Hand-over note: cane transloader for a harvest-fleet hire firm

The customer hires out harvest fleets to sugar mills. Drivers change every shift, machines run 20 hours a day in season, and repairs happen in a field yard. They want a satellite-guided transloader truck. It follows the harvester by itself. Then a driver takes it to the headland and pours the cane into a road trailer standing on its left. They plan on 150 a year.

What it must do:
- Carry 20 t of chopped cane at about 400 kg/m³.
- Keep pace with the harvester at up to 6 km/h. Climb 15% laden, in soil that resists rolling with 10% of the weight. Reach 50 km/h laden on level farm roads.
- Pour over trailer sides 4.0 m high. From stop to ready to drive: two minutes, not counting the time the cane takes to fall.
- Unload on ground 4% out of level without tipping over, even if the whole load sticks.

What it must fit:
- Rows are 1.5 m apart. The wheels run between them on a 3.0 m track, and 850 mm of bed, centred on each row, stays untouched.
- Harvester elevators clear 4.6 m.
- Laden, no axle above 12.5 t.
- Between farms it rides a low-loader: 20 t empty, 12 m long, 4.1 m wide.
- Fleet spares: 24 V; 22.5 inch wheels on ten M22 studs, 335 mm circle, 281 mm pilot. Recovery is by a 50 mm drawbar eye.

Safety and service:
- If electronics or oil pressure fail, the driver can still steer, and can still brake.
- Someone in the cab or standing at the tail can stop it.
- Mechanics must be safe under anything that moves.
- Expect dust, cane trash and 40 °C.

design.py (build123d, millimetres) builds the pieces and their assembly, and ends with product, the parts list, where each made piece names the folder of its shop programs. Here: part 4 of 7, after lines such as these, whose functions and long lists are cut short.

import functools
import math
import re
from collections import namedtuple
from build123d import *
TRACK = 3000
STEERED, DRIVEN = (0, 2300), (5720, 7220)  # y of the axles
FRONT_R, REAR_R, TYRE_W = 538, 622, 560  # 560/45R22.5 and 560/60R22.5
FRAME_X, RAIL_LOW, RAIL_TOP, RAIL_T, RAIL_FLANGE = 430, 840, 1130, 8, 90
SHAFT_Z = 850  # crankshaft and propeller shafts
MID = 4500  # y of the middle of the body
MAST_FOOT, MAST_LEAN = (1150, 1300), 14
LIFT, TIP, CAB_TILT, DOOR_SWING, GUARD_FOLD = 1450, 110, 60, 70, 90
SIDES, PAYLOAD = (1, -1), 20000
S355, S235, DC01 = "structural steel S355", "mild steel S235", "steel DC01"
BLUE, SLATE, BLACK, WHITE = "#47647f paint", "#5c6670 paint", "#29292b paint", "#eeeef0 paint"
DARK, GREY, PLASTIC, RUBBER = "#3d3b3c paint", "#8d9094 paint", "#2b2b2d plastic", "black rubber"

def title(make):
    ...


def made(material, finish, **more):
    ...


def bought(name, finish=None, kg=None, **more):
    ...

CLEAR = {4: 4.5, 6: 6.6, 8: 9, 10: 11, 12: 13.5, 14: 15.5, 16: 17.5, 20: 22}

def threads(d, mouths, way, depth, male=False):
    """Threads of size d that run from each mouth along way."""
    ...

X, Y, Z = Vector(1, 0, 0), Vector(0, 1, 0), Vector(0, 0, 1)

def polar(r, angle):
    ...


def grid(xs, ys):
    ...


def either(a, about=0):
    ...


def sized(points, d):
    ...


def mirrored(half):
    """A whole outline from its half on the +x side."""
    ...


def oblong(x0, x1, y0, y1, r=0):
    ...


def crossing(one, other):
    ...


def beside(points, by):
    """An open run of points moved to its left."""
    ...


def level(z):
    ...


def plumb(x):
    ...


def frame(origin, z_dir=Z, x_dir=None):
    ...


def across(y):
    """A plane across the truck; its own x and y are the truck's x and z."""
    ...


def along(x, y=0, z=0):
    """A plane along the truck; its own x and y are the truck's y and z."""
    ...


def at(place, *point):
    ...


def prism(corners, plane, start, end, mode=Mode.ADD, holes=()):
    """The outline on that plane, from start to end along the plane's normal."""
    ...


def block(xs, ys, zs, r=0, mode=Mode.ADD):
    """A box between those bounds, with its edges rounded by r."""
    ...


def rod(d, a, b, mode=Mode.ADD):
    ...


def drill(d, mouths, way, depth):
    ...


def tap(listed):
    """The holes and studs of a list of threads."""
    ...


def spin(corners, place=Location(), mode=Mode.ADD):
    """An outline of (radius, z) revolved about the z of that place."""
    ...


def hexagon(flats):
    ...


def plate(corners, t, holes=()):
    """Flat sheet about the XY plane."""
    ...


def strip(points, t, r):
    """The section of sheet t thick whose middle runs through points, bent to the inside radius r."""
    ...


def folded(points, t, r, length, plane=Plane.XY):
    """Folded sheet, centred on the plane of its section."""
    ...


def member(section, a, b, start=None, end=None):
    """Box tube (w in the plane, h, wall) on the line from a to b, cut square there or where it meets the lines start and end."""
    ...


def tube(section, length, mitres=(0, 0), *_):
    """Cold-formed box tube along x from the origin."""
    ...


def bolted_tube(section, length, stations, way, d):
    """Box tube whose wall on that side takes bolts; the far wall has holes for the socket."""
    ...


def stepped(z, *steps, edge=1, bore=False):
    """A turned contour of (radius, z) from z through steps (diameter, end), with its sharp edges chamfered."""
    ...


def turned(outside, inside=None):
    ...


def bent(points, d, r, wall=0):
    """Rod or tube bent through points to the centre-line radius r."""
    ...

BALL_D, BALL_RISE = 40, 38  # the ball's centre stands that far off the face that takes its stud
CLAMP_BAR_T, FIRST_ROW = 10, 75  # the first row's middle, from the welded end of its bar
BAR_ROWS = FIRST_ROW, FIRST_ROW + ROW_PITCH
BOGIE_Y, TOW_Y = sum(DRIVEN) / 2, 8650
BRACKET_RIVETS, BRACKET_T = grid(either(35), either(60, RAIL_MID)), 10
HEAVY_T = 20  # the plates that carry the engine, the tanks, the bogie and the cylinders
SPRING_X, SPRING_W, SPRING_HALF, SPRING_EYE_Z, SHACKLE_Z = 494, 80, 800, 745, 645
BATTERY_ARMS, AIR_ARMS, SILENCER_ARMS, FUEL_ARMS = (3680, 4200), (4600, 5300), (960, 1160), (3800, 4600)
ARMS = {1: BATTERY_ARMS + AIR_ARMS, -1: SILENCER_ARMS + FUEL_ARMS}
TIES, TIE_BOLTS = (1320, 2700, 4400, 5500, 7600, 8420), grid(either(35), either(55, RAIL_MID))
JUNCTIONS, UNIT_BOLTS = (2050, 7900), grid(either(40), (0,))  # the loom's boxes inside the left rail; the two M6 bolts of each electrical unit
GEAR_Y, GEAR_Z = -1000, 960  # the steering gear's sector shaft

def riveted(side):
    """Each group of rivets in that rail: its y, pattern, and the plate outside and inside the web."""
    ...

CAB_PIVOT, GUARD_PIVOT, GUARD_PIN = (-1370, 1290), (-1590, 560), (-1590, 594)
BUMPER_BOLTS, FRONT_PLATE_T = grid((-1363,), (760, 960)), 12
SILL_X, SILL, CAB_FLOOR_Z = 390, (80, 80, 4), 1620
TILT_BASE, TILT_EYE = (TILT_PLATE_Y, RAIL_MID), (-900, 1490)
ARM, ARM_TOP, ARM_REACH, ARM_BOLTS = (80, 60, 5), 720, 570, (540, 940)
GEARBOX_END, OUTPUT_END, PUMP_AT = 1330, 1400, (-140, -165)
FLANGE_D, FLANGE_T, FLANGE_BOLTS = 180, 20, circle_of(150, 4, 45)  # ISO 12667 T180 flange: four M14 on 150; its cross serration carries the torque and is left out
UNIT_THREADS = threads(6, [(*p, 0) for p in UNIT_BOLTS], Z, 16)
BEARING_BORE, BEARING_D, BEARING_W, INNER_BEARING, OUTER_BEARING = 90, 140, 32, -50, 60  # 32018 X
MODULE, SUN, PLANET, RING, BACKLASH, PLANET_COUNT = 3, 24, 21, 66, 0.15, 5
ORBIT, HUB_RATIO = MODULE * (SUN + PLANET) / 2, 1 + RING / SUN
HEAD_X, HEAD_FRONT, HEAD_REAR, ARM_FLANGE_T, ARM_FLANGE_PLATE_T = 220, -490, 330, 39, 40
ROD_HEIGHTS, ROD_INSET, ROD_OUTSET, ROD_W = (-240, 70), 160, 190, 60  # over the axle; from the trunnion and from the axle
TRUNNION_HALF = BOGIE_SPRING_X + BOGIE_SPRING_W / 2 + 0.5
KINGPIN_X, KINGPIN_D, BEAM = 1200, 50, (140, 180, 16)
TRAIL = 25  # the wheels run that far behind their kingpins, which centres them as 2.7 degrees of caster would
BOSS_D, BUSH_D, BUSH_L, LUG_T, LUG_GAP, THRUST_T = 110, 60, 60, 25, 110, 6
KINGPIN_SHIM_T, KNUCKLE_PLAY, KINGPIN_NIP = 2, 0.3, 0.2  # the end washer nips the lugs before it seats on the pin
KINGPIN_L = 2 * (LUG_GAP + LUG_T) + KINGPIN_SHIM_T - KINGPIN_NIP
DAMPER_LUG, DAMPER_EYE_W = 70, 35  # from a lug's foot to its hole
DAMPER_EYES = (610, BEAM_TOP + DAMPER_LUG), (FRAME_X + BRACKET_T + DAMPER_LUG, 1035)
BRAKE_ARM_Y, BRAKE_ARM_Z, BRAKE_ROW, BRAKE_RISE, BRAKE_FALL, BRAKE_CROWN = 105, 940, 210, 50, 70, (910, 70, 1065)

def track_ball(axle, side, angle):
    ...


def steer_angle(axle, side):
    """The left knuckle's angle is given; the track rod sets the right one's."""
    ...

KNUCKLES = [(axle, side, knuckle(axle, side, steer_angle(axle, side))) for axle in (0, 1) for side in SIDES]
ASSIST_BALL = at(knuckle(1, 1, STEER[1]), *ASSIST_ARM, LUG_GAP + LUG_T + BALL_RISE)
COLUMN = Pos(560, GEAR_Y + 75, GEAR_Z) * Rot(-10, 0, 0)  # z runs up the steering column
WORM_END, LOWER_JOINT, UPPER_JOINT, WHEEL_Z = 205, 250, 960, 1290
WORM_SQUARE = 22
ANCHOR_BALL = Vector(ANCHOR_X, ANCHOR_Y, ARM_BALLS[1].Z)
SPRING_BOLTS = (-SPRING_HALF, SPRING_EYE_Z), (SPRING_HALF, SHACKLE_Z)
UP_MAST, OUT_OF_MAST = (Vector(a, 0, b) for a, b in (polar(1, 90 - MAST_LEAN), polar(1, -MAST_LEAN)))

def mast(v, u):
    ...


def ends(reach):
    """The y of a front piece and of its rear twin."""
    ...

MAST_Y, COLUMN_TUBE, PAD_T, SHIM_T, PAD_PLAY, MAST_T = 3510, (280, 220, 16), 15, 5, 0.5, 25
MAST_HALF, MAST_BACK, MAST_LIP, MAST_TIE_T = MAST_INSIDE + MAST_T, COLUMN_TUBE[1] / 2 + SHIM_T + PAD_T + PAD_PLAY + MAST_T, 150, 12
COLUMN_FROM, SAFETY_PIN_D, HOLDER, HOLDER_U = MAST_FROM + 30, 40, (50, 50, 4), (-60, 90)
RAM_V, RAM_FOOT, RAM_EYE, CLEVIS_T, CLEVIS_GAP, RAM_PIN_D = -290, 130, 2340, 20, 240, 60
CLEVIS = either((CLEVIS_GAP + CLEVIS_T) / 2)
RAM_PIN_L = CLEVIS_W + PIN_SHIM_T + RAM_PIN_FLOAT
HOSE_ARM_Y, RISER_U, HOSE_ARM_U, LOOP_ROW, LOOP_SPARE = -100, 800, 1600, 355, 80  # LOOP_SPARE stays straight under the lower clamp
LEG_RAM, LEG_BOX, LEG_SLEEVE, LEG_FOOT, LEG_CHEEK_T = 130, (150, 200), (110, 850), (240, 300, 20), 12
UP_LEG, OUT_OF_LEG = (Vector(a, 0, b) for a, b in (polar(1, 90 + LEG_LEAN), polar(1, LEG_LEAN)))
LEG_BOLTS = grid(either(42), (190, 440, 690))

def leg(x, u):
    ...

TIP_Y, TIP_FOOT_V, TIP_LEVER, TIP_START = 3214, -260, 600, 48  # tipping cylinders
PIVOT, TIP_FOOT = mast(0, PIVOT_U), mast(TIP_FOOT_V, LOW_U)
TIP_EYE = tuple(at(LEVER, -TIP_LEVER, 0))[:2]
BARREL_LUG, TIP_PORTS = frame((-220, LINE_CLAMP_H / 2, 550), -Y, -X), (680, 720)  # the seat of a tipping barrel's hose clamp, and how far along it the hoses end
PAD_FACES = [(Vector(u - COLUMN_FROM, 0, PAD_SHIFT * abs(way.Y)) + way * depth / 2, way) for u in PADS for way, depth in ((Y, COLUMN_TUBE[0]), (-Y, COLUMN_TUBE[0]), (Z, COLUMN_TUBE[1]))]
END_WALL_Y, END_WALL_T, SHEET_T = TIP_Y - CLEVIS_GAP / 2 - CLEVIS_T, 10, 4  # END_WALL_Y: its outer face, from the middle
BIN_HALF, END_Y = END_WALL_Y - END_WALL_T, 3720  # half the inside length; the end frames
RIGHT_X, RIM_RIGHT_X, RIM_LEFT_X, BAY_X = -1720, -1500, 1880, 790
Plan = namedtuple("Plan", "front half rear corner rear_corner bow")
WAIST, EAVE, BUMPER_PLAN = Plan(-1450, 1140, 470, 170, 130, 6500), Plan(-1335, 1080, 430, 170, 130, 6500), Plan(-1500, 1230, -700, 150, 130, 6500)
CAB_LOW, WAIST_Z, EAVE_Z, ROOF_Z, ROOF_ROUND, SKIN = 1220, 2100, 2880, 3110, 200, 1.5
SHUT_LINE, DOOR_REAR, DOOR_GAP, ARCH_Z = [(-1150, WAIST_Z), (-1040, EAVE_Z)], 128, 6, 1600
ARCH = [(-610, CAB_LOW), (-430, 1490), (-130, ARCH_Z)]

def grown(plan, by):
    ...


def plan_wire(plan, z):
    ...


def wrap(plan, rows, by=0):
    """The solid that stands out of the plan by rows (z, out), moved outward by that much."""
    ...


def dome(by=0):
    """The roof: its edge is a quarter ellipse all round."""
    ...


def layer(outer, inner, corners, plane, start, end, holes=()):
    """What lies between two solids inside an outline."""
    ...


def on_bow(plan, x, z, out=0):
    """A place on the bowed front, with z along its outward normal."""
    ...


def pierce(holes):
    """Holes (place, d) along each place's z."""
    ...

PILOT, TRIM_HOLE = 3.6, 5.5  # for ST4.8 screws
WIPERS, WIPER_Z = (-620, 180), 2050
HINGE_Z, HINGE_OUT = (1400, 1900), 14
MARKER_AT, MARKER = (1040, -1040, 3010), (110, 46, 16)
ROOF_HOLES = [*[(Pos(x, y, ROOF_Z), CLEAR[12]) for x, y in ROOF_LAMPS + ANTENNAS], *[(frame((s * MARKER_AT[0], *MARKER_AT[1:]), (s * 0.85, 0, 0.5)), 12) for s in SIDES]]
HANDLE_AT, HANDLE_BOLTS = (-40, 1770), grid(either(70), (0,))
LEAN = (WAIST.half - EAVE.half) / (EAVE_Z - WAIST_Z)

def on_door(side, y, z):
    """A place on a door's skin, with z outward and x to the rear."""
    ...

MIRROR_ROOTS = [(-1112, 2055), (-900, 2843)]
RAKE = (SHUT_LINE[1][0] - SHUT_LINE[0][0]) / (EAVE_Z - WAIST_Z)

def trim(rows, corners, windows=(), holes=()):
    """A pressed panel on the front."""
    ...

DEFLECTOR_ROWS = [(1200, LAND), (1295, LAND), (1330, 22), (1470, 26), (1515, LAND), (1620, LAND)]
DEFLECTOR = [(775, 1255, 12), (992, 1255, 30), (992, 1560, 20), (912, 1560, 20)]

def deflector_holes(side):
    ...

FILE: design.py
@made(DC01, "#b4b2b4 paint")
def make_right_deflector():
    return trim(DEFLECTOR_ROWS, [(-x, z, r) for x, z, r in DEFLECTOR], holes=deflector_holes(-1))


VISOR_PLAN, VISOR_LOW = Plan(-1335, 1500, -500, 170, 130, 6500), 2845
VISOR_ROWS = [(VISOR_LOW - 30, 168), (2900, 160), (2980, 135), (3050, 85), (3095, 20), (ROOF_Z + SKIN, -70)]
VISOR = mirrored([(700, -1700), (985, -1400, 120), (985, -1240, 80), (780, -950, 60)])
VISOR_HOLES = ROOF_HOLES[:3]


def visor_body(by=0):
    rows = beside(VISOR_ROWS, by)
    return wrap(VISOR_PLAN, [(rows[0][0] + 4 * by, rows[0][1]), *rows[1:-1], crossing(rows[-2:], plumb(ROOF_Z + SKIN + by))])


@made(DC01, "#6b5c52 paint")
def make_visor():
    with BuildPart() as part:
        add(layer(visor_body(), visor_body(-SKIN), VISOR, Plane.XY, VISOR_LOW, ROOF_Z + 20))
        pierce(VISOR_HOLES)
    return part.part


ROOF_STUD = threads(12, [(0, 0, 0)], -Z, 22, male=True)


@bought("LED work lamp 24 V 27 W", "#f4f4ee plastic", 0.9, threads=ROOF_STUD)
def make_work_lamp():
    with BuildPart() as part:
        rod(36, (0, 0, 0), (0, 0, 100))
        block(either(55), (-40, 25), (90, 200), 10)
        tap(ROOF_STUD)
    return part.part


@bought("side indicator lamp 24 V 2 W", "#c8741e plastic", 0.15, threads=ROOF_STUD)
def make_indicator():
    with BuildPart() as part:
        block(either(55), either(38), (0, 45), 10)
        tap(ROOF_STUD)
    return part.part


def marker(side):
    """It follows the round of the roof, and is bonded on."""
    (_, y, z), (w, h, high) = MARKER_AT, MARKER
    return layer(dome(high), dome(), oblong(*either(w / 2, y), *either(h / 2, z), 18), Plane.YZ, side * 900, side * 1200)


@bought("left roof marker lamp 24 V 1 W", "#f4f4ee plastic", 0.1)
def make_left_marker():
    return marker(1)


@bought("right roof marker lamp 24 V 1 W", "#f4f4ee plastic", 0.1)
def make_right_marker():
    return marker(-1)


@bought("RTK satellite antenna 5 V", "#e9e9e4 plastic", 0.6, threads=ROOF_STUD)
def make_antenna():
    with BuildPart() as part:
        spin([(0, 0), (30, 0), (30, 12), (85, 18), (85, 32), (50, 58, 40), (0, 60)])
        tap(ROOF_STUD)
    return part.part


# Floor and frame
FLOOR_T, TUNNEL_Z, SEAT_AT, CUSHION = 2, 1760, (COLUMN.position.X, -130), 280  # the driver's eyes are at 2670, 95 under the screen's top
SEAT_ROWS, SEAT_RUNNERS = either(170), either(100)
SEAT_BOLTS = grid(SEAT_RUNNERS, SEAT_ROWS)
COLUMN_FOOT = at(COLUMN, 0, 0, (CAB_FLOOR_Z + FLOOR_T - GEAR_Z) / polar(1, 10)[0])
COLUMN_BOLTS = grid(either(70), either(60))
UNITS = {"display": (-30, -760, TUNNEL_Z), "stop": (150, -560, TUNNEL_Z), "controller": (0, -250, TUNNEL_Z), "interface": (0, 130, TUNNEL_Z),
         "fuses": (150, -800, TUNNEL_Z), "pedals": (495, -1050, CAB_FLOOR_Z + FLOOR_T), "parking": (885, -130, CAB_FLOOR_Z + FLOOR_T), "climate": (-620, -1130, CAB_FLOOR_Z + FLOOR_T)}
PORT_D, PORT_L, SHAFT_SLOT = 44, 30, (34, -100, 48)  # the boss of a unit whose hoses end under the floor; the floor's slot for the steering shaft
FLOOR_BEAM, FLOOR_BEAMS, HINGE_POST, HINGE_POST_Z = (60, 60, 5), (-680, *(SEAT_AT[1] + y for y in SEAT_ROWS)), (50, 50, 3), (1340, WAIST_Z)
HINGE_POST_Y, GROMMET_D, STILE_NOTCH = SHUT_LINE[0][0] - 5 - HINGE_POST[0] / 2, 60, -1065
SILL_FROM, SILL_TO, LOOM_HOLE = -1400, 440, (700, -1250)
# All lines from the cab to the frame lie in slack loops whose crowns are on the tilt axis
TILT_BARS = ((-1275, 1470), -125), ((-1205, 1195), -20)  # the clamp bar on the cab and the one on the frame: its y and z, and the heading of the lines
AIR_ORDER, LOOM_ORDER = (0, 2, 3, 1, 4, 5), (3, 2, 5, 1, 0, 4)  # the lines of the two bundles as they lie in the clamps, from the inside out
LEAD_HOLE, WIPER_LEAD_Y, INDICATOR_LEAD = 14, -1345, (900, 400)  # ways for single leads in their sleeves
PILLAR, PILLAR_Y = (50, 80, 3), DOOR_REAR + 5


@made(DC01, GREY)
def make_cab_floor():
    z, top = CAB_FLOOR_Z + FLOOR_T / 2, TUNNEL_Z - FLOOR_T / 2
    with BuildPart() as part:
        add(folded(mirrored([(-1200, z), (-335, z), (-255, top)]), FLOOR_T, 12, 3200, Plane.XZ))
        extrude(Face(plan_wire(grown(WAIST, -SKIN), CAB_LOW)), 1000, dir=Z, mode=Mode.INTERSECT)
        for s in SIDES:
            block((s * (WAIST.half - 10), s * 1300), (SHUT_LINE[0][0] - 5, PILLAR_Y - PILLAR[1] / 2), (CAB_LOW, TUNNEL_Z), mode=Mode.SUBTRACT)
            block((s * (WAIST.half - SKIN - HINGE_POST[0]), s * 1300), (HINGE_POST_Y - HINGE_POST[0] / 2, STILE_NOTCH), (CAB_LOW, TUNNEL_Z), mode=Mode.SUBTRACT)
        drill(CLEAR[10], [(s * SEAT_AT[0] + x, SEAT_AT[1] + y, CAB_FLOOR_Z) for s in SIDES for x, y in SEAT_BOLTS], Z, FLOOR_T)
        drill(CLEAR[10], [COLUMN_FOOT + Vector(*p) for p in COLUMN_BOLTS], -Z, FLOOR_T)
        prism(oblong(*either(SHAFT_SLOT[0]), *SHAFT_SLOT[1:], 20), Plane(COLUMN_FOOT), -FLOOR_T, 0, Mode.SUBTRACT)
        drill(PORT_D + 1, [UNITS[name] for name in ("pedals", "parking", "climate")], -Z, FLOOR_T)
        drill(GROMMET_D, [(*LOOM_HOLE, CAB_FLOOR_Z)], Z, FLOOR_T)
        drill(LEAD_HOLE, [(x, INDICATOR_LEAD[1], CAB_FLOOR_Z) for x in either(INDICATOR_LEAD[0])], Z, FLOOR_T)
        drill(CLEAR[6], [(a + x, b + y, z) for a, b, z in UNITS.values() for x, y in UNIT_BOLTS], -Z, FLOOR_T)
    return part.part


@made(S355, BLACK)
def make_cab_sill():
    return tube(SILL, SILL_TO - SILL_FROM)


@made(S355, BLACK)
def make_floor_beam():
    """The seat, which carries its belt, is bolted through two of them."""
    return bolted_tube(FLOOR_BEAM, 520, [SEAT_AT[0] + x - SILL_X - SILL[0] / 2 for x in SEAT_RUNNERS], Y, 10)


@made(S235, WHITE)
def make_hinge_post():
    return tube(HINGE_POST, HINGE_POST_Z[1] - HINGE_POST_Z[0])


# The screen pillar goes on from the hinge post to the roof, behind the raked and leaning skin
SCREEN_PILLAR_WAY = Vector(-LEAN, RAKE, 1) * (EAVE_Z - WAIST_Z)
SCREEN_PILLAR = frame((WAIST.half - SKIN - 0.05 - HINGE_POST[0] / 2 * math.hypot(1, LEAN), HINGE_POST_Y, WAIST_Z), (1, 0, LEAN), SCREEN_PILLAR_WAY)


@made(S355, WHITE)
def make_screen_pillar():
    """Both ends are cut level; the right one is the left one turned end for end."""
    up = Plane(SCREEN_PILLAR).to_local_coords(SCREEN_PILLAR.position + Z)
    with BuildPart() as part:
        add(tube(HINGE_POST, SCREEN_PILLAR_WAY.length + 40).moved(Pos(-20, 0, 0)))
        prism(oblong(-300, 300, -300, 300), Plane(origin=(0, 0, 0), z_dir=up), 0, EAVE_Z - WAIST_Z, Mode.INTERSECT)
    return part.part


@bought("grommet 60 x 50 for 2 mm sheet", RUBBER, 0.02, material="rubber EPDM")
def make_grommet():
    r = GROMMET_D / 2
    return turned([(r + 3, -3), (r + 3, 0), (r, 0), (r, FLOOR_T), (r + 3, FLOOR_T), (r + 3, FLOOR_T + 3)], [(25, -3), (25, FLOOR_T + 3)])


CAB_SHIM_T, CAB_PLAY = 2.5, 0.3
HINGE_LUG_T, HINGE_LUG_X = 12, FRAME_X - CAB_SHIM_T - CAB_PLAY  # its outer face


@bought("pack of shim rings DIN 988 20 x 28, 2.5 thick", "steel", 0.006, material=DC01)
def make_cab_shim():
    """Made up from 0 to 5 thick to suit the cab as welded and the frame as riveted, it sets the hinge's end play. It is drawn as one ring"""
    return turned(*([(d / 2, z) for z in (0, CAB_SHIM_T)] for d in (28, 20.2)))


@made(S355, BLACK)
def make_cab_hinge_lug():
    y, z = CAB_PIVOT
    top = CAB_FLOOR_Z - SILL[0]
    return plate([(y - 28, top), (y - 38, z - 38, 34), (y + 42, z - 38, 34), (y + 200, top)], HINGE_LUG_T, [(y, z, 20.3)])


@made(S355, BLACK, threads=threads(20, [(*TILT_EYE, 10)], -Z, 20))
def make_tilt_lug():
    y, z = TILT_EYE
    return plate([(y - 80, CAB_FLOOR_Z - 15), (y - 38, z - 38, 30), (y + 38, z - 38, 30), (y + 80, CAB_FLOOR_Z - 15)], 20, [(y, z, 20)])


PILLAR_X = WAIST.half - SKIN - PILLAR[0] / 2
PILLAR_TOP = (PILLAR_X - LEAN * (EAVE_Z - WAIST_Z), EAVE_Z)
PILLAR_FOOT = (70, PILLAR[1], 4)
LOWER_PILLAR = member(PILLAR, (PILLAR_X, CAB_FLOOR_Z + FLOOR_T + PILLAR_FOOT[2]), (PILLAR_X, WAIST_Z))
UPPER_PILLAR = member(PILLAR, (PILLAR_X - 0.05, WAIST_Z), (PILLAR_TOP[0] - 0.05, EAVE_Z), level(WAIST_Z), level(EAVE_Z))


@made(S235, WHITE)
def make_pillar_foot():
    return plate(oblong(-PILLAR_FOOT[0], 0, *either(PILLAR_FOOT[1] / 2)), PILLAR_FOOT[2])


@made(S235, WHITE)
def make_lower_pillar():
    """Its hole takes the bolt of the door's lock."""
    with BuildPart() as part:
        add(tube(*LOWER_PILLAR))
        drill(14, [(HANDLE_AT[1] - LOWER_PILLAR.place.position.Y, 0, -PILLAR[1] / 2)], Z, PILLAR[1])
    return part.part


@made(S235, WHITE)
def make_upper_pillar():
    return tube(*UPPER_PILLAR)


DASH_Z, DASH, DASH_Y, DASH_WALL = 1900, (1800, 330, 230), -1160, 6


@made(DC01, GREY)
def make_dash_shelf():
    with BuildPart() as part:
        extrude(Face(plan_wire(grown(WAIST, -SKIN), -FLOOR_T)), FLOOR_T, dir=Z)
        block(either(1080), (-1500, -960), either(5), mode=Mode.INTERSECT)
        drill(LEAD_HOLE, [(x, WIPER_LEAD_Y, 0) for x in WIPERS], -Z, FLOOR_T)
    return part.part


def dash_body(inward=0, low=0):
    """The dashboard's shape, with 8 degrees of draft."""
    slope = math.tan(math.radians(8))
    less = inward / math.cos(math.radians(8)) + slope * low
    with BuildPart() as part:
        with BuildSketch(Plane.XY.offset(low)):
            RectangleRounded(DASH[0] - 2 * less, DASH[1] - 2 * less, 130 - less)
        extrude(amount=DASH[2] - inward - low, taper=8)
        fillet(part.edges().group_by(Axis.Z)[-1], 60 - inward)
    return part.part


@made("ABS", PLASTIC)
def make_dashboard():
    with BuildPart() as part:
        add(dash_body())
        add(dash_body(DASH_WALL, -5), mode=Mode.SUBTRACT)
    return part.part


SEAT_THREADS = threads(10, [(x, y, 0) for x, y in SEAT_BOLTS], Z, 26)


@bought("air-sprung truck seat with belt", "#44474d plastic", 32, threads=SEAT_THREADS)
def make_seat():
    with BuildPart() as part:
        block(either(165), either(200), (0, CUSHION - 110))
        block(either(250), (-290, 230), (CUSHION - 120, CUSHION), 45)
        prism([(130, CUSHION - 40), (270, CUSHION - 40), (400, CUSHION + 600, 40), (300, CUSHION + 620, 40)], Plane.YZ, -240, 240)
        block(either(130), (300, 410), (CUSHION + 590, CUSHION + 770), 35)
        tap(SEAT_THREADS)
    return part.part


# The shaft stays coupled when the cab tilts: it draws out by 460, and its lower joint bends by 48 degrees
STEERING_COLUMN = "steering column with wheel, override encoder 5 V, and telescopic shaft with two universal joints and pinch yoke"
COLUMN_THREADS_M10 = threads(10, [(*p, 0) for p in COLUMN_BOLTS], Z, 25)
FORK, FORK_GAP, FORK_THROAT, FORK_BASE, CROSS_PIN_D, SHAFT_SQUARE = (24, 10), 16, 30, 40, 10, 22


@bought(STEERING_COLUMN, PLASTIC, 9, threads=COLUMN_THREADS_M10)
def make_steering_column():
    axis = Pos(-COLUMN_FOOT) * COLUMN
    foot, top, (half, front, rear) = (COLUMN_FOOT - COLUMN.position).length, UPPER_JOINT + 50, SHAFT_SLOT
    side = Plane(axis * along(0))
    with BuildPart() as part:
        prism([(front - 12, foot - 40), (rear + 6, foot - 40), (rear + 6, top + 10), (-46, top + 10), (-46, UPPER_JOINT - 20)], side, -half - 6, half + 6)
        block(either(200), either(200), (-100, 0), mode=Mode.SUBTRACT)
        block(either(90), (front - 25, 80), (0, 25))
        spin([(0, top), (40, top), (40, WHEEL_Z - 190), (85, WHEEL_Z - 180), (85, WHEEL_Z - 70), (0, WHEEL_Z - 70)], axis)
        prism([(front, foot - 40), (rear - 4, foot - 40), (rear - 4, top), (-36, top), (-36, UPPER_JOINT - 20)], side, -half, half, Mode.SUBTRACT)
        spin([(0, top), (15.05, top), (15.05, WHEEL_Z - 170), (60.2, WHEEL_Z - 170), (60.2, WHEEL_Z - 100), (15.05, WHEEL_Z - 100), (15.05, WHEEL_Z), (0, WHEEL_Z)], axis, Mode.SUBTRACT)
        tap(COLUMN_THREADS_M10)
    return part.part


def fork():
    """Half of a universal joint about its centre, with its pins along x and its base toward -z."""
    with BuildPart() as part:
        block(either(FORK[0]), either(FORK[1]), (-FORK_BASE, FORK[1]))
        block(either(FORK_GAP + 0.05), either(FORK[1]), (-FORK_THROAT, FORK[1]), mode=Mode.SUBTRACT)
        drill(CROSS_PIN_D + 0.05, [(-FORK[0], 0, 0)], X, 2 * FORK[0])
    return part.part


@bought(STEERING_COLUMN, "steel", 0.05)
def make_steering_cross():
    with BuildPart() as part:
        for way in (X, Y):
            rod(CROSS_PIN_D, way * -FORK[0], way * FORK[0])
            rod(CROSS_PIN_D + 4, way * -FORK_GAP, way * FORK_GAP)
        block(either(9), either(9), either(9))
    return part.part


PINCH_AT = 10, 31, WORM_END - 15  # the seat of the pinch bolt's head
PINCH_THREAD = threads(8, [(-1, *PINCH_AT[1:])], -X, PINCH_AT[0] - 1)


@bought(STEERING_COLUMN, BLACK, 0.4, threads=PINCH_THREAD)
def make_steering_yoke():
    """Its slit collar is pinched on the worm."""
    with BuildPart() as part:
        add(fork().moved(Pos(0, 0, LOWER_JOINT)))
        rod(46, (0, 0, WORM_END - 29), (0, 0, LOWER_JOINT - FORK_BASE))
        block(either(PINCH_AT[0]), (0, PINCH_AT[1] + 9), either(12, PINCH_AT[2]))
        block(either(WORM_SQUARE / 2), either(WORM_SQUARE / 2), (WORM_END - 30, WORM_END), mode=Mode.SUBTRACT)
        block(either(1), (0, 50), (WORM_END - 30, WORM_END), mode=Mode.SUBTRACT)
        drill(CLEAR[8], [PINCH_AT], -X, PINCH_AT[0])
        tap(PINCH_THREAD)
    return part.part


@bought(STEERING_COLUMN, BLACK, 1.8)
def make_steering_tube():
    with BuildPart() as part:
        add(fork().moved(Pos(0, 0, LOWER_JOINT) * Rot(0, 0, 90) * Rot(180, 0, 0)))
        rod(38, (0, 0, LOWER_JOINT + FORK_BASE), (0, 0, UPPER_JOINT - 60))
        block(either(SHAFT_SQUARE / 2 + 0.05), either(SHAFT_SQUARE / 2 + 0.05), (LOWER_JOINT + 50, UPPER_JOINT), mode=Mode.SUBTRACT)
    return part.part


@bought(STEERING_COLUMN, "steel", 2.2)
def make_steering_shaft():
    with BuildPart() as part:
        add(fork().moved(Pos(0, 0, UPPER_JOINT) * Rot(0, 0, 90)))
        block(either(SHAFT_SQUARE / 2), either(SHAFT_SQUARE / 2), (LOWER_JOINT + 60, UPPER_JOINT - FORK_BASE))
    return part.part


@bought(STEERING_COLUMN, PLASTIC, 5)
def make_steering_wheel():
    low = UPPER_JOINT + FORK_BASE
    with BuildPart() as part:
        add(fork().moved(Pos(0, 0, UPPER_JOINT) * Rot(180, 0, 0)))
        spin([(0, low), (15, low), (15, WHEEL_Z - 169.8), (60, WHEEL_Z - 169.8), (60, WHEEL_Z - 100.2), (15, WHEEL_Z - 100.2),
              (15, WHEEL_Z - 60), (70, WHEEL_Z - 50), (70, WHEEL_Z + 10), (0, WHEEL_Z + 18)])
        spin(oblong(192, 228, *either(18, WHEEL_Z), 13))
        for angle in (10, 170, 60, 120):
            add(Solid.make_box(160, 34, 8, Plane((40, -17, WHEEL_Z - 4))).rotate(Axis.Z, angle))
    return part.part


@bought("fuse and relay box 24 V with ignition, lamp and wiper switches: 10 A valves, 5 A controller, 15 A headlamps, 7.5 A other lamps, 7.5 A wipers, 15 A blower",
        PLASTIC, 1, threads=UNIT_THREADS)
def make_fuse_box():
    with BuildPart() as part:
        prism(oblong(-70, 70, -80, 80, 10), Plane.XY, 0, 75)
        tap(UNIT_THREADS)
    return part.part


ACCELERATOR_X, VALVE_FLANGE_T, FOOT_VALVE_L = -110, 4, 150


@bought("pedal plate: brake treadle with push rod, and accelerator with sensor 5 V", PLASTIC, 2.5, threads=UNIT_THREADS)
def make_pedals():
    """Both pedals lie to the right of the column."""
    with BuildPart() as part:
        block((ACCELERATOR_X - 40, 55), either(70), (0, 24))
        for x in (ACCELERATOR_X, 0):
            prism([(65, 20), (65, 36), (-60, 140), (-70, 128)], Plane.YZ, x - 34, x + 34)
        rod(12, (0, 0, 24), (0, 0, 80))
        tap(UNIT_THREADS)
    return part.part


@bought("dual-circuit foot brake valve 10 bar", "aluminium", 1.6)
def make_foot_valve():
    """Under the floor, where the treadle's rod bears on it: it works both service circuits by air alone."""
    with BuildPart() as part:
        prism(oblong(-52, 52, -32, 32, 12), Plane.XY, -FLOOR_T - VALVE_FLANGE_T, -FLOOR_T, holes=sized(UNIT_BOLTS, CLEAR[6]))
        rod(PORT_D, (0, 0, 0), (0, 0, -40))
        rod(54, (0, 0, -40), (0, 0, -FOOT_VALVE_L))
    return part.part


@bought("hand valve for the spring brakes, 10 bar, with a 24 V 0.5 A solenoid that vents them when its current is cut", PLASTIC, 0.9, threads=UNIT_THREADS)
def make_parking_valve():
    with BuildPart() as part:
        prism(oblong(-52, 52, -35, 35, 10), Plane.XY, 0, 150)
        rod(14, (0, 0, 150), (0, -25, 235))
        rod(34, (0, -22, 225), (0, -36, 272))
        rod(PORT_D, (0, 0, 0), (0, 0, -PORT_L))
        tap(UNIT_THREADS)
    return part.part


@bought("cab heater and air conditioner with dust filter, demisting outlets and blower 24 V 10 A", PLASTIC, 11, threads=UNIT_THREADS)
def make_climate_unit():
    with BuildPart() as part:
        prism(oblong(-210, 210, -120, 120, 25), Plane.XY, 0, 220)
        for x in (-130, 0, 130):
            rod(80, (x, 120, 150), (x, 140, 150))
            drill(70, [(x, 140, 150)], -Y, 40)
        rod(PORT_D, (0, 0, 0), (0, 0, -PORT_L))
        tap(UNIT_THREADS)
    return part.part


@bought("guidance display 12 inch on its stand, with the keys for the gears and the bin, 24 V 1 A", PLASTIC, 3, threads=UNIT_THREADS)
def make_display():
    with BuildPart() as part:
        block(either(55), either(35), (0, 20))
        rod(36, (0, 0, 20), (0, 0, 480))
        block(either(155), (10, 50), (400, 620), 12)
        tap(UNIT_THREADS)
    return part.part


@bought("emergency stop button in its box, with three opening contacts 24 V 10 A", "#c8302c plastic", 0.3, threads=UNIT_THREADS)
def make_stop_button():
    with BuildPart() as part:
        prism(oblong(-52, 52, -36, 36, 8), Plane.XY, 0, 60)
        spin([(0, 60), (12, 60), (12, 75), (21, 75), (21, 88, 8), (0, 90)])
        tap(UNIT_THREADS)
    return part.part


@bought("navigation controller with RTK receiver, correction radio and inertial unit, 24 V 2 A", "aluminium", 2.5, threads=UNIT_THREADS)
def make_navigation_controller():
    with BuildPart() as part:
        prism(oblong(-110, 110, -85, 85, 12), Plane.XY, 0, 60)
        for x in range(-90, 91, 30):
            block(either(2, x), either(75), (60, 72))
        tap(UNIT_THREADS)
    return part.part


BOARD, BOARD_T, BOARD_HOLES, BOARD_Z = (150, 100), 1.6, grid(either(69), either(44)), 24
ENCLOSURE, ENCLOSURE_SIZE = "die-cast enclosure 180 x 130 x 64 with three cable glands", (180, 130, 64)
LID_SCREWS, BOX_LID_T = grid(either(83), either(58)), 4
LID_SCREW_THREADS = threads(4, [(*p, ENCLOSURE_SIZE[2]) for p in LID_SCREWS], -Z, 12)
BOSS_THREADS = threads(3, [(*p, BOARD_Z) for p in BOARD_HOLES], -Z, 10)
GLANDS = [(x, s * ENCLOSURE_SIZE[1] / 2, 33) for x, s in ((52, -1), (-55, -1), (40, 1))]  # in line with the plugs of the board


@bought(ENCLOSURE, "aluminium", 0.6, threads=UNIT_THREADS + BOSS_THREADS + LID_SCREW_THREADS)
def make_interface_box():
    w, d, h = ENCLOSURE_SIZE
    with BuildPart() as part:
        prism(oblong(*either(w / 2), *either(d / 2), 8), Plane.XY, 0, h)
        prism(oblong(*either(w / 2 - 3), *either(d / 2 - 3), 5), Plane.XY, 3, h, Mode.SUBTRACT)
        for points, size, top in ((BOARD_HOLES, 7, BOARD_Z), (UNIT_BOLTS, 14, 18), (LID_SCREWS, 10, h)):
            for p in points:
                rod(size, (*p, 2), (*p, top))
        for x, y, z in GLANDS:
            prism(hexagon(24), Plane(origin=(x, y, z), x_dir=X, z_dir=Y * y), 0, 18)
        drill(14.5, [(x, y - 20, z) for x, y, z in GLANDS], Y, 40)
        tap(UNIT_THREADS + BOSS_THREADS + LID_SCREW_THREADS)
    return part.part


@bought("lid of the die-cast enclosure, with its gasket", "aluminium", 0.25)
def make_interface_lid():
    w, d, h = ENCLOSURE_SIZE
    with BuildPart() as part:
        prism(oblong(*either(w / 2), *either(d / 2), 8), Plane.XY, h, h + BOX_LID_T, holes=sized(LID_SCREWS, CLEAR[4]))
    return part.part


@made("FR4", "green")
def make_valve_board():
    """Turns the controller's commands into current for the six valve solenoids"""
    with BuildPart() as part:
        prism(oblong(*either(BOARD[0] / 2), *either(BOARD[1] / 2)), Plane.XY, 0, BOARD_T, holes=sized(BOARD_HOLES, 3.2))
    return part.part


HINGE = "weld-on door hinge with friction check and stop"


@bought(HINGE, WHITE, 0.35, material=S235)
def make_hinge_leaf():
    """About the pin, with x outward and the door toward +y."""
    with BuildPart() as part:
        block((-HINGE_OUT, 6 - HINGE_OUT), (-48, -11), either(40))
        for s in SIDES:
            rod(20, (0, 0, s * 20.1), (0, 0, s * 40))
            block((6 - HINGE_OUT, 0), (-25, 0), (s * 20.1, s * 40))
            prism([(-HINGE_OUT, 10), (-HINGE_OUT, 24), (6, 4), (0, 0)], Plane.XY.rotated((0, 0, -DOOR_SWING)), s * 20.1, s * 40)  # the open door's skin meets this lug
        rod(10, (0, 0, -25), (0, 0, 25))
    return part.part


@bought(HINGE, WHITE, 0.25, material=S235)
def make_hinge_strap():
    with BuildPart() as part:
        block((-HINGE_OUT, 6 - HINGE_OUT), (11, 60), either(20))
        block((6 - HINGE_OUT, 0), (0, 28), either(20))
        rod(20, (0, 0, -20), (0, 0, 20))
        drill(10.04, [(0, 0, -20)], Z, 40)
    return part.part


DOOR_LOCK, BOLT_Z, BOLT_STROKE = "door lock with spring bolt and inside knob", -SKIN - PILLAR[0] / 2, 16
DOOR_HANDLE, HANDLE_H, PEG_W, PEG_X = "door handle with lock cylinder and thumb slide", 24, 6, BOLT_STROKE / 2


def peg_slot(zs):
    block(either(PEG_X + PEG_W / 2 + 0.5), either(PEG_W / 2 + 0.1), zs, mode=Mode.SUBTRACT)


@bought(DOOR_HANDLE, PLASTIC, 0.45)
def make_door_handle():
    with BuildPart() as part:
        prism(oblong(-95, 95, -55, 55, 20), Plane.XY, 0, 6, holes=sized(HANDLE_BOLTS, CLEAR[6]))
        block(either(55), either(22), (2, HANDLE_H), 8)
        peg_slot((0, HANDLE_H))
        block(either(PEG_X + 7), either(7), (10, 14), mode=Mode.SUBTRACT)
    return part.part


@bought(DOOR_HANDLE, PLASTIC, 0.05)
def make_thumb_slide():
    """Its peg reaches through the skin into the bolt, and draws it from outside."""
    with BuildPart() as part:
        block(either(22, PEG_X), either(14), (HANDLE_H + 0.2, HANDLE_H + 8), 3)
        block(either(PEG_W / 2, PEG_X), either(PEG_W / 2), (BOLT_Z - 5, HANDLE_H + 1))
        block(either(6.5, PEG_X), either(6.5), (10.1, 13.9))
    return part.part


PILLAR_FACE = PILLAR_Y - PILLAR[1] / 2 - HANDLE_AT[0]  # from the handle's middle
DOOR_LOCK_THREADS = threads(6, [(*p, -SKIN) for p in HANDLE_BOLTS], -Z, 12)


@bought(DOOR_LOCK, "zinc steel", 0.6, threads=DOOR_LOCK_THREADS)
def make_door_lock():
    """Behind the handle, with z outward and x to the rear."""
    with BuildPart() as part:
        prism(oblong(-90, PILLAR_FACE - 12, -22, 22, 6), Plane.XY, -42, -SKIN)
        drill(12.1, [(PILLAR_FACE, 0, BOLT_Z)], -X, PILLAR_FACE + BOLT_STROKE + 6)
        peg_slot((BOLT_Z, 0))
        drill(16.1, [(118, 0, BOLT_Z)], -X, 8 + BOLT_STROKE)
        block((110 - BOLT_STROKE, 118), either(3.1), (-50, BOLT_Z), mode=Mode.SUBTRACT)
        tap(DOOR_LOCK_THREADS)
    return part.part


@bought(DOOR_LOCK, "zinc steel", 0.1)
def make_door_bolt():
    """Its bevel rides over the pillar as the door shuts."""
    tip = PILLAR_FACE + 10
    with BuildPart() as part:
        rod(12, (-2, 0, BOLT_Z), (tip, 0, BOLT_Z))
        block(either(PEG_W / 2 + 0.02, PEG_X), either(PEG_W / 2 + 0.02), (-40, 0), mode=Mode.SUBTRACT)
        rod(16, (110, 0, BOLT_Z), (118, 0, BOLT_Z))
        rod(6, (114, 0, BOLT_Z), (114, 0, -46))
        rod(18, (114, 0, -44), (114, 0, -58))
        prism([(tip - 12, BOLT_Z - 7), (tip + 1, BOLT_Z - 7), (tip + 1, BOLT_Z + 6)], Plane.XZ, -7, 7, Mode.SUBTRACT)
    return part.part


MIRROR_AT, MIRROR_SIZE = (1610, -800, 2500), (220, 120, 700)


def mirror_threads(side):
    return [t for p in MIRROR_ROOTS for t in threads(10, [on_door(side, *p).position], at(on_door(side, *p), 0, 0, 1) - on_door(side, *p).position, 26)]


def mirror_unit(side):
    """The housing on its two tube arms; the right one carries the kerb mirror too."""
    x, y, z = MIRROR_AT
    w, d, h = MIRROR_SIZE
    with BuildPart() as part:
        block(either(w / 2, side * x), either(d / 2, y), either(h / 2, z), 30)
        for root, end in zip(MIRROR_ROOTS, (z - h / 2 + 30, z + h / 2 - 60)):
            foot = on_door(side, *root)
            spin([(0, 0), (22, 0), (22, 30), (14, 42), (0, 42)], foot)
            add(bent([at(foot, 0, 0, 34), at(foot, 0, 0, 150), (side * (x - w / 2 + 40), y, end)], 22, 60))
        if side < 0:
            block((-1290, -1170), (-1130, -920), (2770, 2900), 28)
            rod(16, (-1190, -900, 2846), (-1200, -960, 2840))
        tap(mirror_threads(side))
    return part.part


@bought("left mirror on tube arms", "#57524f plastic", 5, threads=mirror_threads(1))
def make_left_mirror():
    return mirror_unit(1)


@bought("right mirror on tube arms, with kerb mirror", "#57524f plastic", 6, threads=mirror_threads(-1))
def make_right_mirror():
    return mirror_unit(-1)


ARCH_T, ARCH_X, ARCH_SPACER, ARCH_SPACERS = 2, (960, 1235), (30, 60, 2), (60, 250)
INDICATOR_AT = 280, 1530
ARCH_LINE = beside([*ARCH, (380, ARCH_Z), (560, 1470)], -11)


@made(DC01, GREY)
def make_wheel_arch():
    return folded(ARCH_LINE, ARCH_T, 300, ARCH_X[1] - ARCH_X[0], Plane.YZ)


@made(DC01, GREY)
def make_arch_face():
    with BuildPart() as part:
        add(plate(strip(beside(ARCH_LINE, 1 - 60), 120, 182), ARCH_T, [(*INDICATOR_AT, CLEAR[12])]))
        block(either(1000), (0, CAB_LOW - 25), either(ARCH_T), mode=Mode.SUBTRACT)  # it ends above the fender
    return part.part


@made(S235, GREY)
def make_arch_spacer():
    return tube(ARCH_SPACER, 140)


# ---------------------------------------------------------------- bumper, steps and guard
BUMPER_LOW, BUMPER_TOP, BUMPER_END = 620, 1175, -1180
BUMPER_ROWS = [(BUMPER_LOW, -110), (BUMPER_LOW + 8, -30), (660, -4), (735, 0), (1060, 0), (1125, -6), (BUMPER_TOP - 8, -34), (BUMPER_TOP, -110)]
HEADLAMP_X, HEADLAMP_Z, HEADLAMP = 880, 875, (360, 190)
HEADLAMP_SCREWS = grid(either(HEADLAMP[0] / 2 + 12), (0,))
PLATE_Z, PLATE_SCREWS = 940, grid(either(170), (940,))
BUMPER_WINDOWS = [*[oblong(*either(HEADLAMP[0] / 2 - 10, x), *either(HEADLAMP[1] / 2 - 10, HEADLAMP_Z), 20) for x in either(HEADLAMP_X)],
                  *[oblong(*either(85, x), z - 17, z + 17, 10) for x in range(-300, 301, 200) for z in (770, 825)]]
BUMPER_HOLES = [(on_bow(BUMPER_PLAN, *p), PILOT) for p in PLATE_SCREWS + [(x + a, HEADLAMP_Z) for x in either(HEADLAMP_X) for a, _ in HEADLAMP_SCREWS]]
BUMPER_T = SKIN


def bumper_body(by=0):
    return wrap(BUMPER_PLAN, BUMPER_ROWS, by)


@made(DC01, DARK)
def make_bumper():
    with BuildPart() as part:
        prism(oblong(-1300, 1300, -1600, BUMPER_END), Plane.XY, BUMPER_LOW - 10, BUMPER_TOP + 10)
        add(bumper_body(), mode=Mode.INTERSECT)
        add(bumper_body(-BUMPER_T), mode=Mode.SUBTRACT)
        extrude(Face(plan_wire(grown(BUMPER_PLAN, -85), BUMPER_LOW - 10)), 600, dir=Z, mode=Mode.SUBTRACT)
        for window in BUMPER_WINDOWS:
            prism(window, Plane.XZ, 1300, 1600, Mode.SUBTRACT)
        pierce(BUMPER_HOLES)
    return part.part


STAY_T = 8


@made(S235, DARK)
def make_bumper_stay():
    y = on_bow(BUMPER_PLAN, FRAME_X, 0, -BUMPER_T).position.Y + 0.02
    return plate([(y, 737), (-1400, 720), (-1334, 720, 15), (-1334, 1000, 15), (y, 1028)], STAY_T, sized(BUMPER_BOLTS, CLEAR[16]))


def headlamp(side):
    w, h = HEADLAMP
    around = lambda by, r: oblong(*either(w / 2 + by, side * HEADLAMP_X), *either(h / 2 + by, HEADLAMP_Z), r)
    shell = lambda by: wrap(BUMPER_PLAN, [(700, 0), (1100, 0)], by)
    with BuildPart() as part:
        add(layer(shell(6), shell(0), around(24, 30), Plane.XZ, 1250, 1600))
        add(layer(shell(3), shell(-70), around(-12, 20), Plane.XZ, 1250, 1600))
        for x in either(85, side * HEADLAMP_X):
            spin([(0, 0), (72, 0), (72, 8), (50, 16), (0, 20)], on_bow(BUMPER_PLAN, x, HEADLAMP_Z, 2))
        pierce([(on_bow(BUMPER_PLAN, side * HEADLAMP_X + x, HEADLAMP_Z), TRIM_HOLE) for x, _ in HEADLAMP_SCREWS])
    return part.part


@bought("left headlamp 24 V 2 x 70 W", "#e8e8e4 plastic", 2.5)
def make_left_headlamp():
    return headlamp(1)


@bought("right headlamp 24 V 2 x 70 W", "#e8e8e4 plastic", 2.5)
def make_right_headlamp():
    return headlamp(-1)


@bought("number plate 400 x 130", "#a9a9a9 paint", 0.2, material="aluminium 5052-H32")
def make_number_plate():
    shell = lambda by: wrap(BUMPER_PLAN, [(700, 0), (1100, 0)], by)
    with BuildPart() as part:
        add(layer(shell(SKIN), shell(0), oblong(-200, 200, *either(65, PLATE_Z), 10), Plane.XZ, 1250, 1600))
        pierce([(on_bow(BUMPER_PLAN, *p), TRIM_HOLE) for p in PLATE_SCREWS])
    return part.part


STEP_X, STEP_Y, STEPS, STEP_T = (950, 1220), (-1170, -765), (510, 790, 1075), 3
STEP_PLATE_T, TREAD_T = 8, 4
STEP_ARM, STEP_ARM_AT, FENDER_ARM = (50, 50, 4), (-1270, 790), (40, 40, 3)
FENDER_Z, FENDER_X = 1190, (STEP_X[0], 1330)
FENDER_LINE = [(STEP_Y[1] + STEP_T / 2, 600), (STEP_Y[1] + STEP_T / 2, 900), (-500, 1160), (-300, FENDER_Z), (520, FENDER_Z), (640, 1120)]


@made(S355, DARK)
def make_step_plate():
    return plate([(-1310, 740, 20), (STEP_Y[0] - 20, 455, 20), (STEP_Y[1] + 15, 455, 20), (STEP_Y[1] + 15, 880), (-560, 1130, 20), (-1310, 1130, 20)], STEP_PLATE_T)


@made(S355, "#77787a paint")
def make_step_tread():
    """Its two lips run out from the step plate and carry it."""
    w, z = (STEP_Y[1] - STEP_Y[0] - TREAD_T) / 2, -TREAD_T / 2
    with BuildPart() as part:
        add(folded([(-w, -45), (-w, z), (w, z), (w, -45)], TREAD_T, 6, STEP_X[1] - STEP_X[0], Plane.YZ))
        drill(30, [(x, y, 0) for x, y in grid((-70, 0, 70), range(-150, 151, 75))], -Z, TREAD_T)
    return part.part


@made(S355, BLACK)
def make_step_arm():
    return tube(STEP_ARM, STEP_X[0] - STEP_PLATE_T - FRAME_X - FRONT_PLATE_T)


@made(S235, DARK)
def make_fender():
    return folded(FENDER_LINE, STEP_T, 150, FENDER_X[1] - FENDER_X[0], Plane.YZ)


@made(S355, BLACK)
def make_fender_arm():
    return tube(FENDER_ARM, 800)


GUARD_POST, GUARD_BAR, GUARD_LOW, GUARD_TOP, GUARD_HALF, GUARD_SWEEP = (50, 50, 4), (30, 30, 2.5), 515, 1735, 1250, 9
GUARD_X, GUARD_RAILS = FRAME_X + FRONT_PLATE_T + GUARD_POST[0] / 2, (660, 1105, GUARD_TOP - 25)
WING = (GUARD_X, GUARD_PIVOT[0]), (GUARD_HALF, GUARD_PIVOT[0] + (GUARD_HALF - GUARD_X) * math.tan(math.radians(GUARD_SWEEP)))
WING_RAIL = member(GUARD_BAR, *WING, plumb(GUARD_X + GUARD_POST[0] / 2))
GUARD_STOP = (40, 28)


@made(S235, DARK)
def make_guard_post():
    with BuildPart() as part:
        add(tube(GUARD_POST, GUARD_TOP - GUARD_LOW))
        drill(20.3, [(GUARD_PIVOT[1] - GUARD_LOW, 0, -30)], Z, 60)
        drill(12.5, [(GUARD_PIN[1] - GUARD_LOW, 0, -30)], Z, 60)
    return part.part

@bought("ball lock pin 12 x 65", "stainless steel", 0.1)
def make_guard_pin():
    return turned(stepped(-74, (12, 0), (18, 22), (24, 32)))


@made(S235, DARK)
def make_guard_rail():
    return tube(GUARD_BAR, 2 * GUARD_X - GUARD_POST[0])


@made(S235, DARK)
def make_wing_rail():
    return tube(*WING_RAIL)


@made(S235, DARK)
def make_wing_post():
    return tube(GUARD_BAR, GUARD_RAILS[-1] - GUARD_RAILS[0] + GUARD_BAR[0])


@made(S235, BLACK)
def make_guard_stop():
    """The post's back meets its front when the guard stands, and the post's tail meets its underside when the guard is down."""
    return plate(oblong(0, GUARD_STOP[0], 0, GUARD_STOP[1], 2), 25)


# ---------------------------------------------------------------- places
Copy = namedtuple("Copy", "name body place make")
COPIES = {}


def put(make, *places, on="frame"):
    """Copies of a piece; on is their body, or the bodies that share them out evenly."""
    name, bodies = title(make), [on] if isinstance(on, str) else on
    COPIES[name] = [Copy(f"{name}-{k + 1}", bodies[k * len(bodies) // len(places)], place, make) for k, place in enumerate(places)]
    return [place * make() for place in places]


def each(places, *inner):
    return [a * b for a in places for b in inner]


def points(spots, z=0, way=Z):
    return [frame((*spot[:2], z), way) for spot in spots]


def flanks(x, y=0, z=0):
    """Left and right, turned half round, with x outward."""
    return [Pos(s * x, y, z) * Rot(0, 0, 90 - 90 * s) for s in SIDES]


def aimed(a, b, x_dir):
    """At a, with z toward b."""
    way = (Vector(b) - Vector(a)).normalized()
    return frame(a, way, x_dir - way * way.dot(x_dir))


def halves(x, z, length, lean=0):
    """A lengthwise tube in two halves that butt at the middle of the body; its w stands upright but for the lean."""
    return [Pos(x, y, z) * Rot(0, lean, 0) * along(0) for y in (MID - length, MID)]


def pinned(spot, reach, head):
    """A cylinder pin through the clevis at each end of the body, its head toward the middle (-1) or the end (1)."""
    return [frame((spot[0], MID + s * (reach + head * (CLEVIS_GAP / 2 + CLEVIS_T)), spot[1]), s * head * Y) for s in (-1, 1)]


def rivets(grip):
    return [frame((s * (FRAME_X + outer), y + dy, z), s * X) for s in SIDES for y, pattern, outer, inner in riveted(s) if outer + RAIL_T + inner == grip for dy, z in pattern]


FLIP = Rot(180, 0, 0)
CORNERS = [f"{axle} {side}" for axle in (1, 2, 3, 4) for side in ("left", "right")]
WHEEL, KNUCKLE = [f"wheel {c}" for c in CORNERS], [f"knuckle {c}" for c in CORNERS[:4]]
CARRIER, PLANETS = KNUCKLE + ["frame"] * 4, [f"planet {c} {k}" for c in CORNERS[4:] for k in "abcde"]
DOORS, TIP_BARRELS, TIP_RODS = ["left door", "right door"], ["front tip barrel", "rear tip barrel"], ["front tip rod", "rear tip rod"]
CAB_BOLTS, DOOR_BOLTS = ["left cab bolt", "right cab bolt"], ["left door bolt", "right door bolt"]
LEGS, CROSSES = ["front leg", "rear leg"], ["lower cross", "upper cross"]
PINS = [place for *_, place in KNUCKLES]
KINGPINS = [p for y in STEERED for p in flanks(KINGPIN_X, y, FRONT_R)]
TARGETS = each(PINS[1::2], Pos(0, 0, LUG_GAP + LUG_T))
HEADS_AT = [Pos(0, y, REAR_R) for y in DRIVEN]
AXLE_ARMS = [p for y in DRIVEN for p in flanks(0, y, REAR_R)]
FRONT_HUBS, REAR_HUBS = [place * along(TRACK / 2 - KINGPIN_X, side * TRAIL) for _, side, place in KNUCKLES], each(AXLE_ARMS, along(TRACK / 2))
HUBS = FRONT_HUBS + REAR_HUBS
TYRES = [hub * Rot(180 * (k % 2), 0, 0) for k, hub in enumerate(HUBS)]
BEARINGS = each(HUBS, Pos(0, 0, INNER_BEARING), Pos(0, 0, OUTER_BEARING + BEARING_W) * FLIP)
PLANET_TURNS = [360 * k / PLANET_COUNT for k in range(PLANET_COUNT)]
PLANET_PINS = each(REAR_HUBS, *[Rot(0, 0, turn) * Pos(ORBIT, 0, 0) for turn in PLANET_TURNS])
PLANETS_AT = [place * Rot(0, 0, turn * SUN / PLANET) for place, turn in zip(PLANET_PINS, PLANET_TURNS * 4)]
AXLE_SIDES = [p for y in STEERED for p in flanks(0, y)]
DAMPER_LUGS = [across(0) * Pos(eye) * Rot(0, 0, turn) for eye, turn in zip(DAMPER_EYES, (0, -90))]
DAMPER_WAY = Vector(DAMPER_EYES[1][0] - DAMPER_EYES[0][0], 0, DAMPER_EYES[1][1] - DAMPER_EYES[0][1])
DAMPER_BOLTS = each(AXLE_SIDES, *[frame((x, HEAVY_T / 2 + DAMPER_EYE_W, z), Y) for x, z in DAMPER_EYES])
SPRINGS = [Pos(s * SPRING_X, y, 0) for y in STEERED for s in SIDES]
SPRING_EYES = [frame((s * SPRING_X, y + dy, z), s * X) for y in STEERED for s in SIDES for dy, z in SPRING_BOLTS]
TRACK_BALLS = [[track_ball(axle, s, steer_angle(axle, s)) for s in SIDES] for axle in (0, 1)]
ROD_ENDS = ROD_INSET, DRIVEN[1] - BOGIE_Y - ROD_OUTSET
ROD_EYES = [frame((s * (FRAME_X + HEAVY_T), BOGIE_Y + e * y, REAR_R + z), s * X) for s in SIDES for e in SIDES for y in ROD_ENDS for z in ROD_HEIGHTS]
ROD_PLATES = lambda x: [frame((s * x, y, REAR_R), e * X, e * Y) for e, y in zip(SIDES, DRIVEN) for s in SIDES]
TANK_ARMS = [flanks(0, y)[s < 0] for s in SIDES for y in ARMS[s]]
STANDS = {name: Pos(s * sum(ARM_BOLTS) / 2, sum(arms) / 2, ARM_TOP) for name, s, arms in
          (("battery", 1, BATTERY_ARMS), ("air", 1, AIR_ARMS), ("silencer", -1, SILENCER_ARMS), ("fuel", -1, FUEL_ARMS))}
ARM_FEET = [Pos(s * x, y, ARM_TOP - ARM[2]) * FLIP for s in SIDES for y in ARMS[s] for x in ARM_BOLTS]
FLANGES = [frame((a, y + way * 12, SHAFT_Z + b), way * Y) for y, way in ((OUTPUT_END, 1), (DRIVEN[0] + HEAD_FRONT, -1), (DRIVEN[0] + HEAD_REAR, 1), (DRIVEN[1] + HEAD_FRONT, -1))
           for a, b in FLANGE_BOLTS]
TIES_AT = [frame((s * FRAME_X, y + dy, z), s * X) for s in SIDES for y in TIES for dy, z in TIE_BOLTS]
MASTS = [frame((MAST_FOOT[0], y, MAST_FOOT[1]), UP_MAST, s * OUT_OF_MAST) for s, y in zip(SIDES, ends(MAST_Y))]
COLUMNS = [m * Pos(0, 0, COLUMN_FROM) * frame((0, 0, 0), -Y, Z) for m in MASTS]
PADS_AT = each(COLUMNS, *[frame(spot + way * (SHIM_T + PAD_T / 2), way, X) for spot, way in PAD_FACES])
HOLDERS = each(MASTS, frame((0, -MAST_BACK - HOLDER[0] / 2, HOLDER_U[0]), Y, Z))
LEGS_AT = [frame((leg(0, 0)[0], y, leg(0, 0)[1]), UP_LEG, OUT_OF_LEG) for y in ends(MAST_Y)]
LEG_SCREWS = each(LEGS_AT, *[frame((x, s * (LEG_BOX[1] / 2 + LEG_CHEEK_T), z), s * Y) for s in SIDES for x, z in LEG_BOLTS])
CLEVISES = lambda reach: [across(y + d) for y in ends(reach) for d in CLEVIS]
LIFT_RAMS = [frame((mast(RAM_V, RAM_FOOT)[0], y, mast(RAM_V, RAM_FOOT)[1]), UP_MAST, OUT_OF_MAST) for y in ends(MAST_Y)]
TIP_RAMS = [aimed((TIP_FOOT[0], y, TIP_FOOT[1]), (TIP_EYE[0], y, TIP_EYE[1]), X) for y in ends(TIP_Y)]
RAM_PINS = [*pinned(TIP_FOOT, TIP_Y, -1), *pinned(mast(RAM_V, RAM_EYE), MAST_Y, -1), *pinned(mast(RAM_V, RAM_FOOT), MAST_Y, -1), *pinned(TIP_EYE, TIP_Y, 1)]
RAM_PIN_ON = ["carriage", "carriage", "frame", "bin"]
SLEEVES = [frame((PIVOT[0], MID + s * END_WALL_Y, PIVOT[1]), s * Y, -Z) for s in (-1, 1)]
PIN_ENDS = [*each(PINS, Pos(0, 0, LUG_GAP + LUG_T - KINGPIN_L - KINGPIN_NIP) * FLIP), *each(RAM_PINS, Pos(0, 0, -RAM_PIN_L) * FLIP)]
LARGE_ENDS = [frame((s * TRUNNION_HALF, BOGIE_Y, REAR_R), s * X) for s in SIDES]
END_FRAMES, TRUSSES = [across(y) for y in ends(END_Y)], [frame((RIGHT_X, MID, 0), s * X, s * Y) for s in SIDES]
STEER_RAM_AT = aimed(ANCHOR_BALL, ASSIST_BALL, Z)
TILT_BALLS = [Vector(-FRAME_X - 20 - BALL_RISE, *p) for p in (TILT_BASE, TILT_EYE)]
TILT_RAM_AT = aimed(*TILT_BALLS, -X)
ON_BAR = lambda row: Pos(row, 0, CLAMP_BAR_T / 2)
LEFT_BARS, RIGHT_BARS = ([frame((s * x, *spot), (0, *polar(1, heading + 90)), s * X) for x, (spot, heading) in zip((HINGE_LUG_X, FRAME_X + FRONT_PLATE_T), TILT_BARS)] for s in SIDES)
CAB_CLAMPS, HEATER_CLAMPS = each(LEFT_BARS, ON_BAR(BAR_ROWS[0])), each(RIGHT_BARS, ON_BAR(BAR_ROWS[1]))
BRAKE_ARMS = [p * across(0) for y in STEERED for p in flanks(FRAME_X + BRACKET_T, y + BRAKE_ARM_Y, BRAKE_ARM_Z)]
BRAKE_CLAMPS = [arm * Pos(BRAKE_ROW, 0) * Rot(0, 0, 90 + BRAKE_RISE) * Rot(90 + 90 * s, 0, 0) * ON_BAR(0) for arm, s in zip(BRAKE_ARMS, SIDES * 2)]
RISER_BARS, HOSE_ARMS = ([m * frame((-s * MAST_HALF, HOSE_ARM_Y, u), -Y, -s * X) for s, m in zip(SIDES, MASTS)] for u in (RISER_U, HOSE_ARM_U))
RISER_CLAMPS, LOOP_CLAMPS, BARREL_CLAMPS = each(RISER_BARS + HOSE_ARMS, ON_BAR(FIRST_ROW) * Rot(0, 0, 180)), each(HOSE_ARMS, ON_BAR(LOOP_ROW)), each(TIP_RAMS, BARREL_LUG)
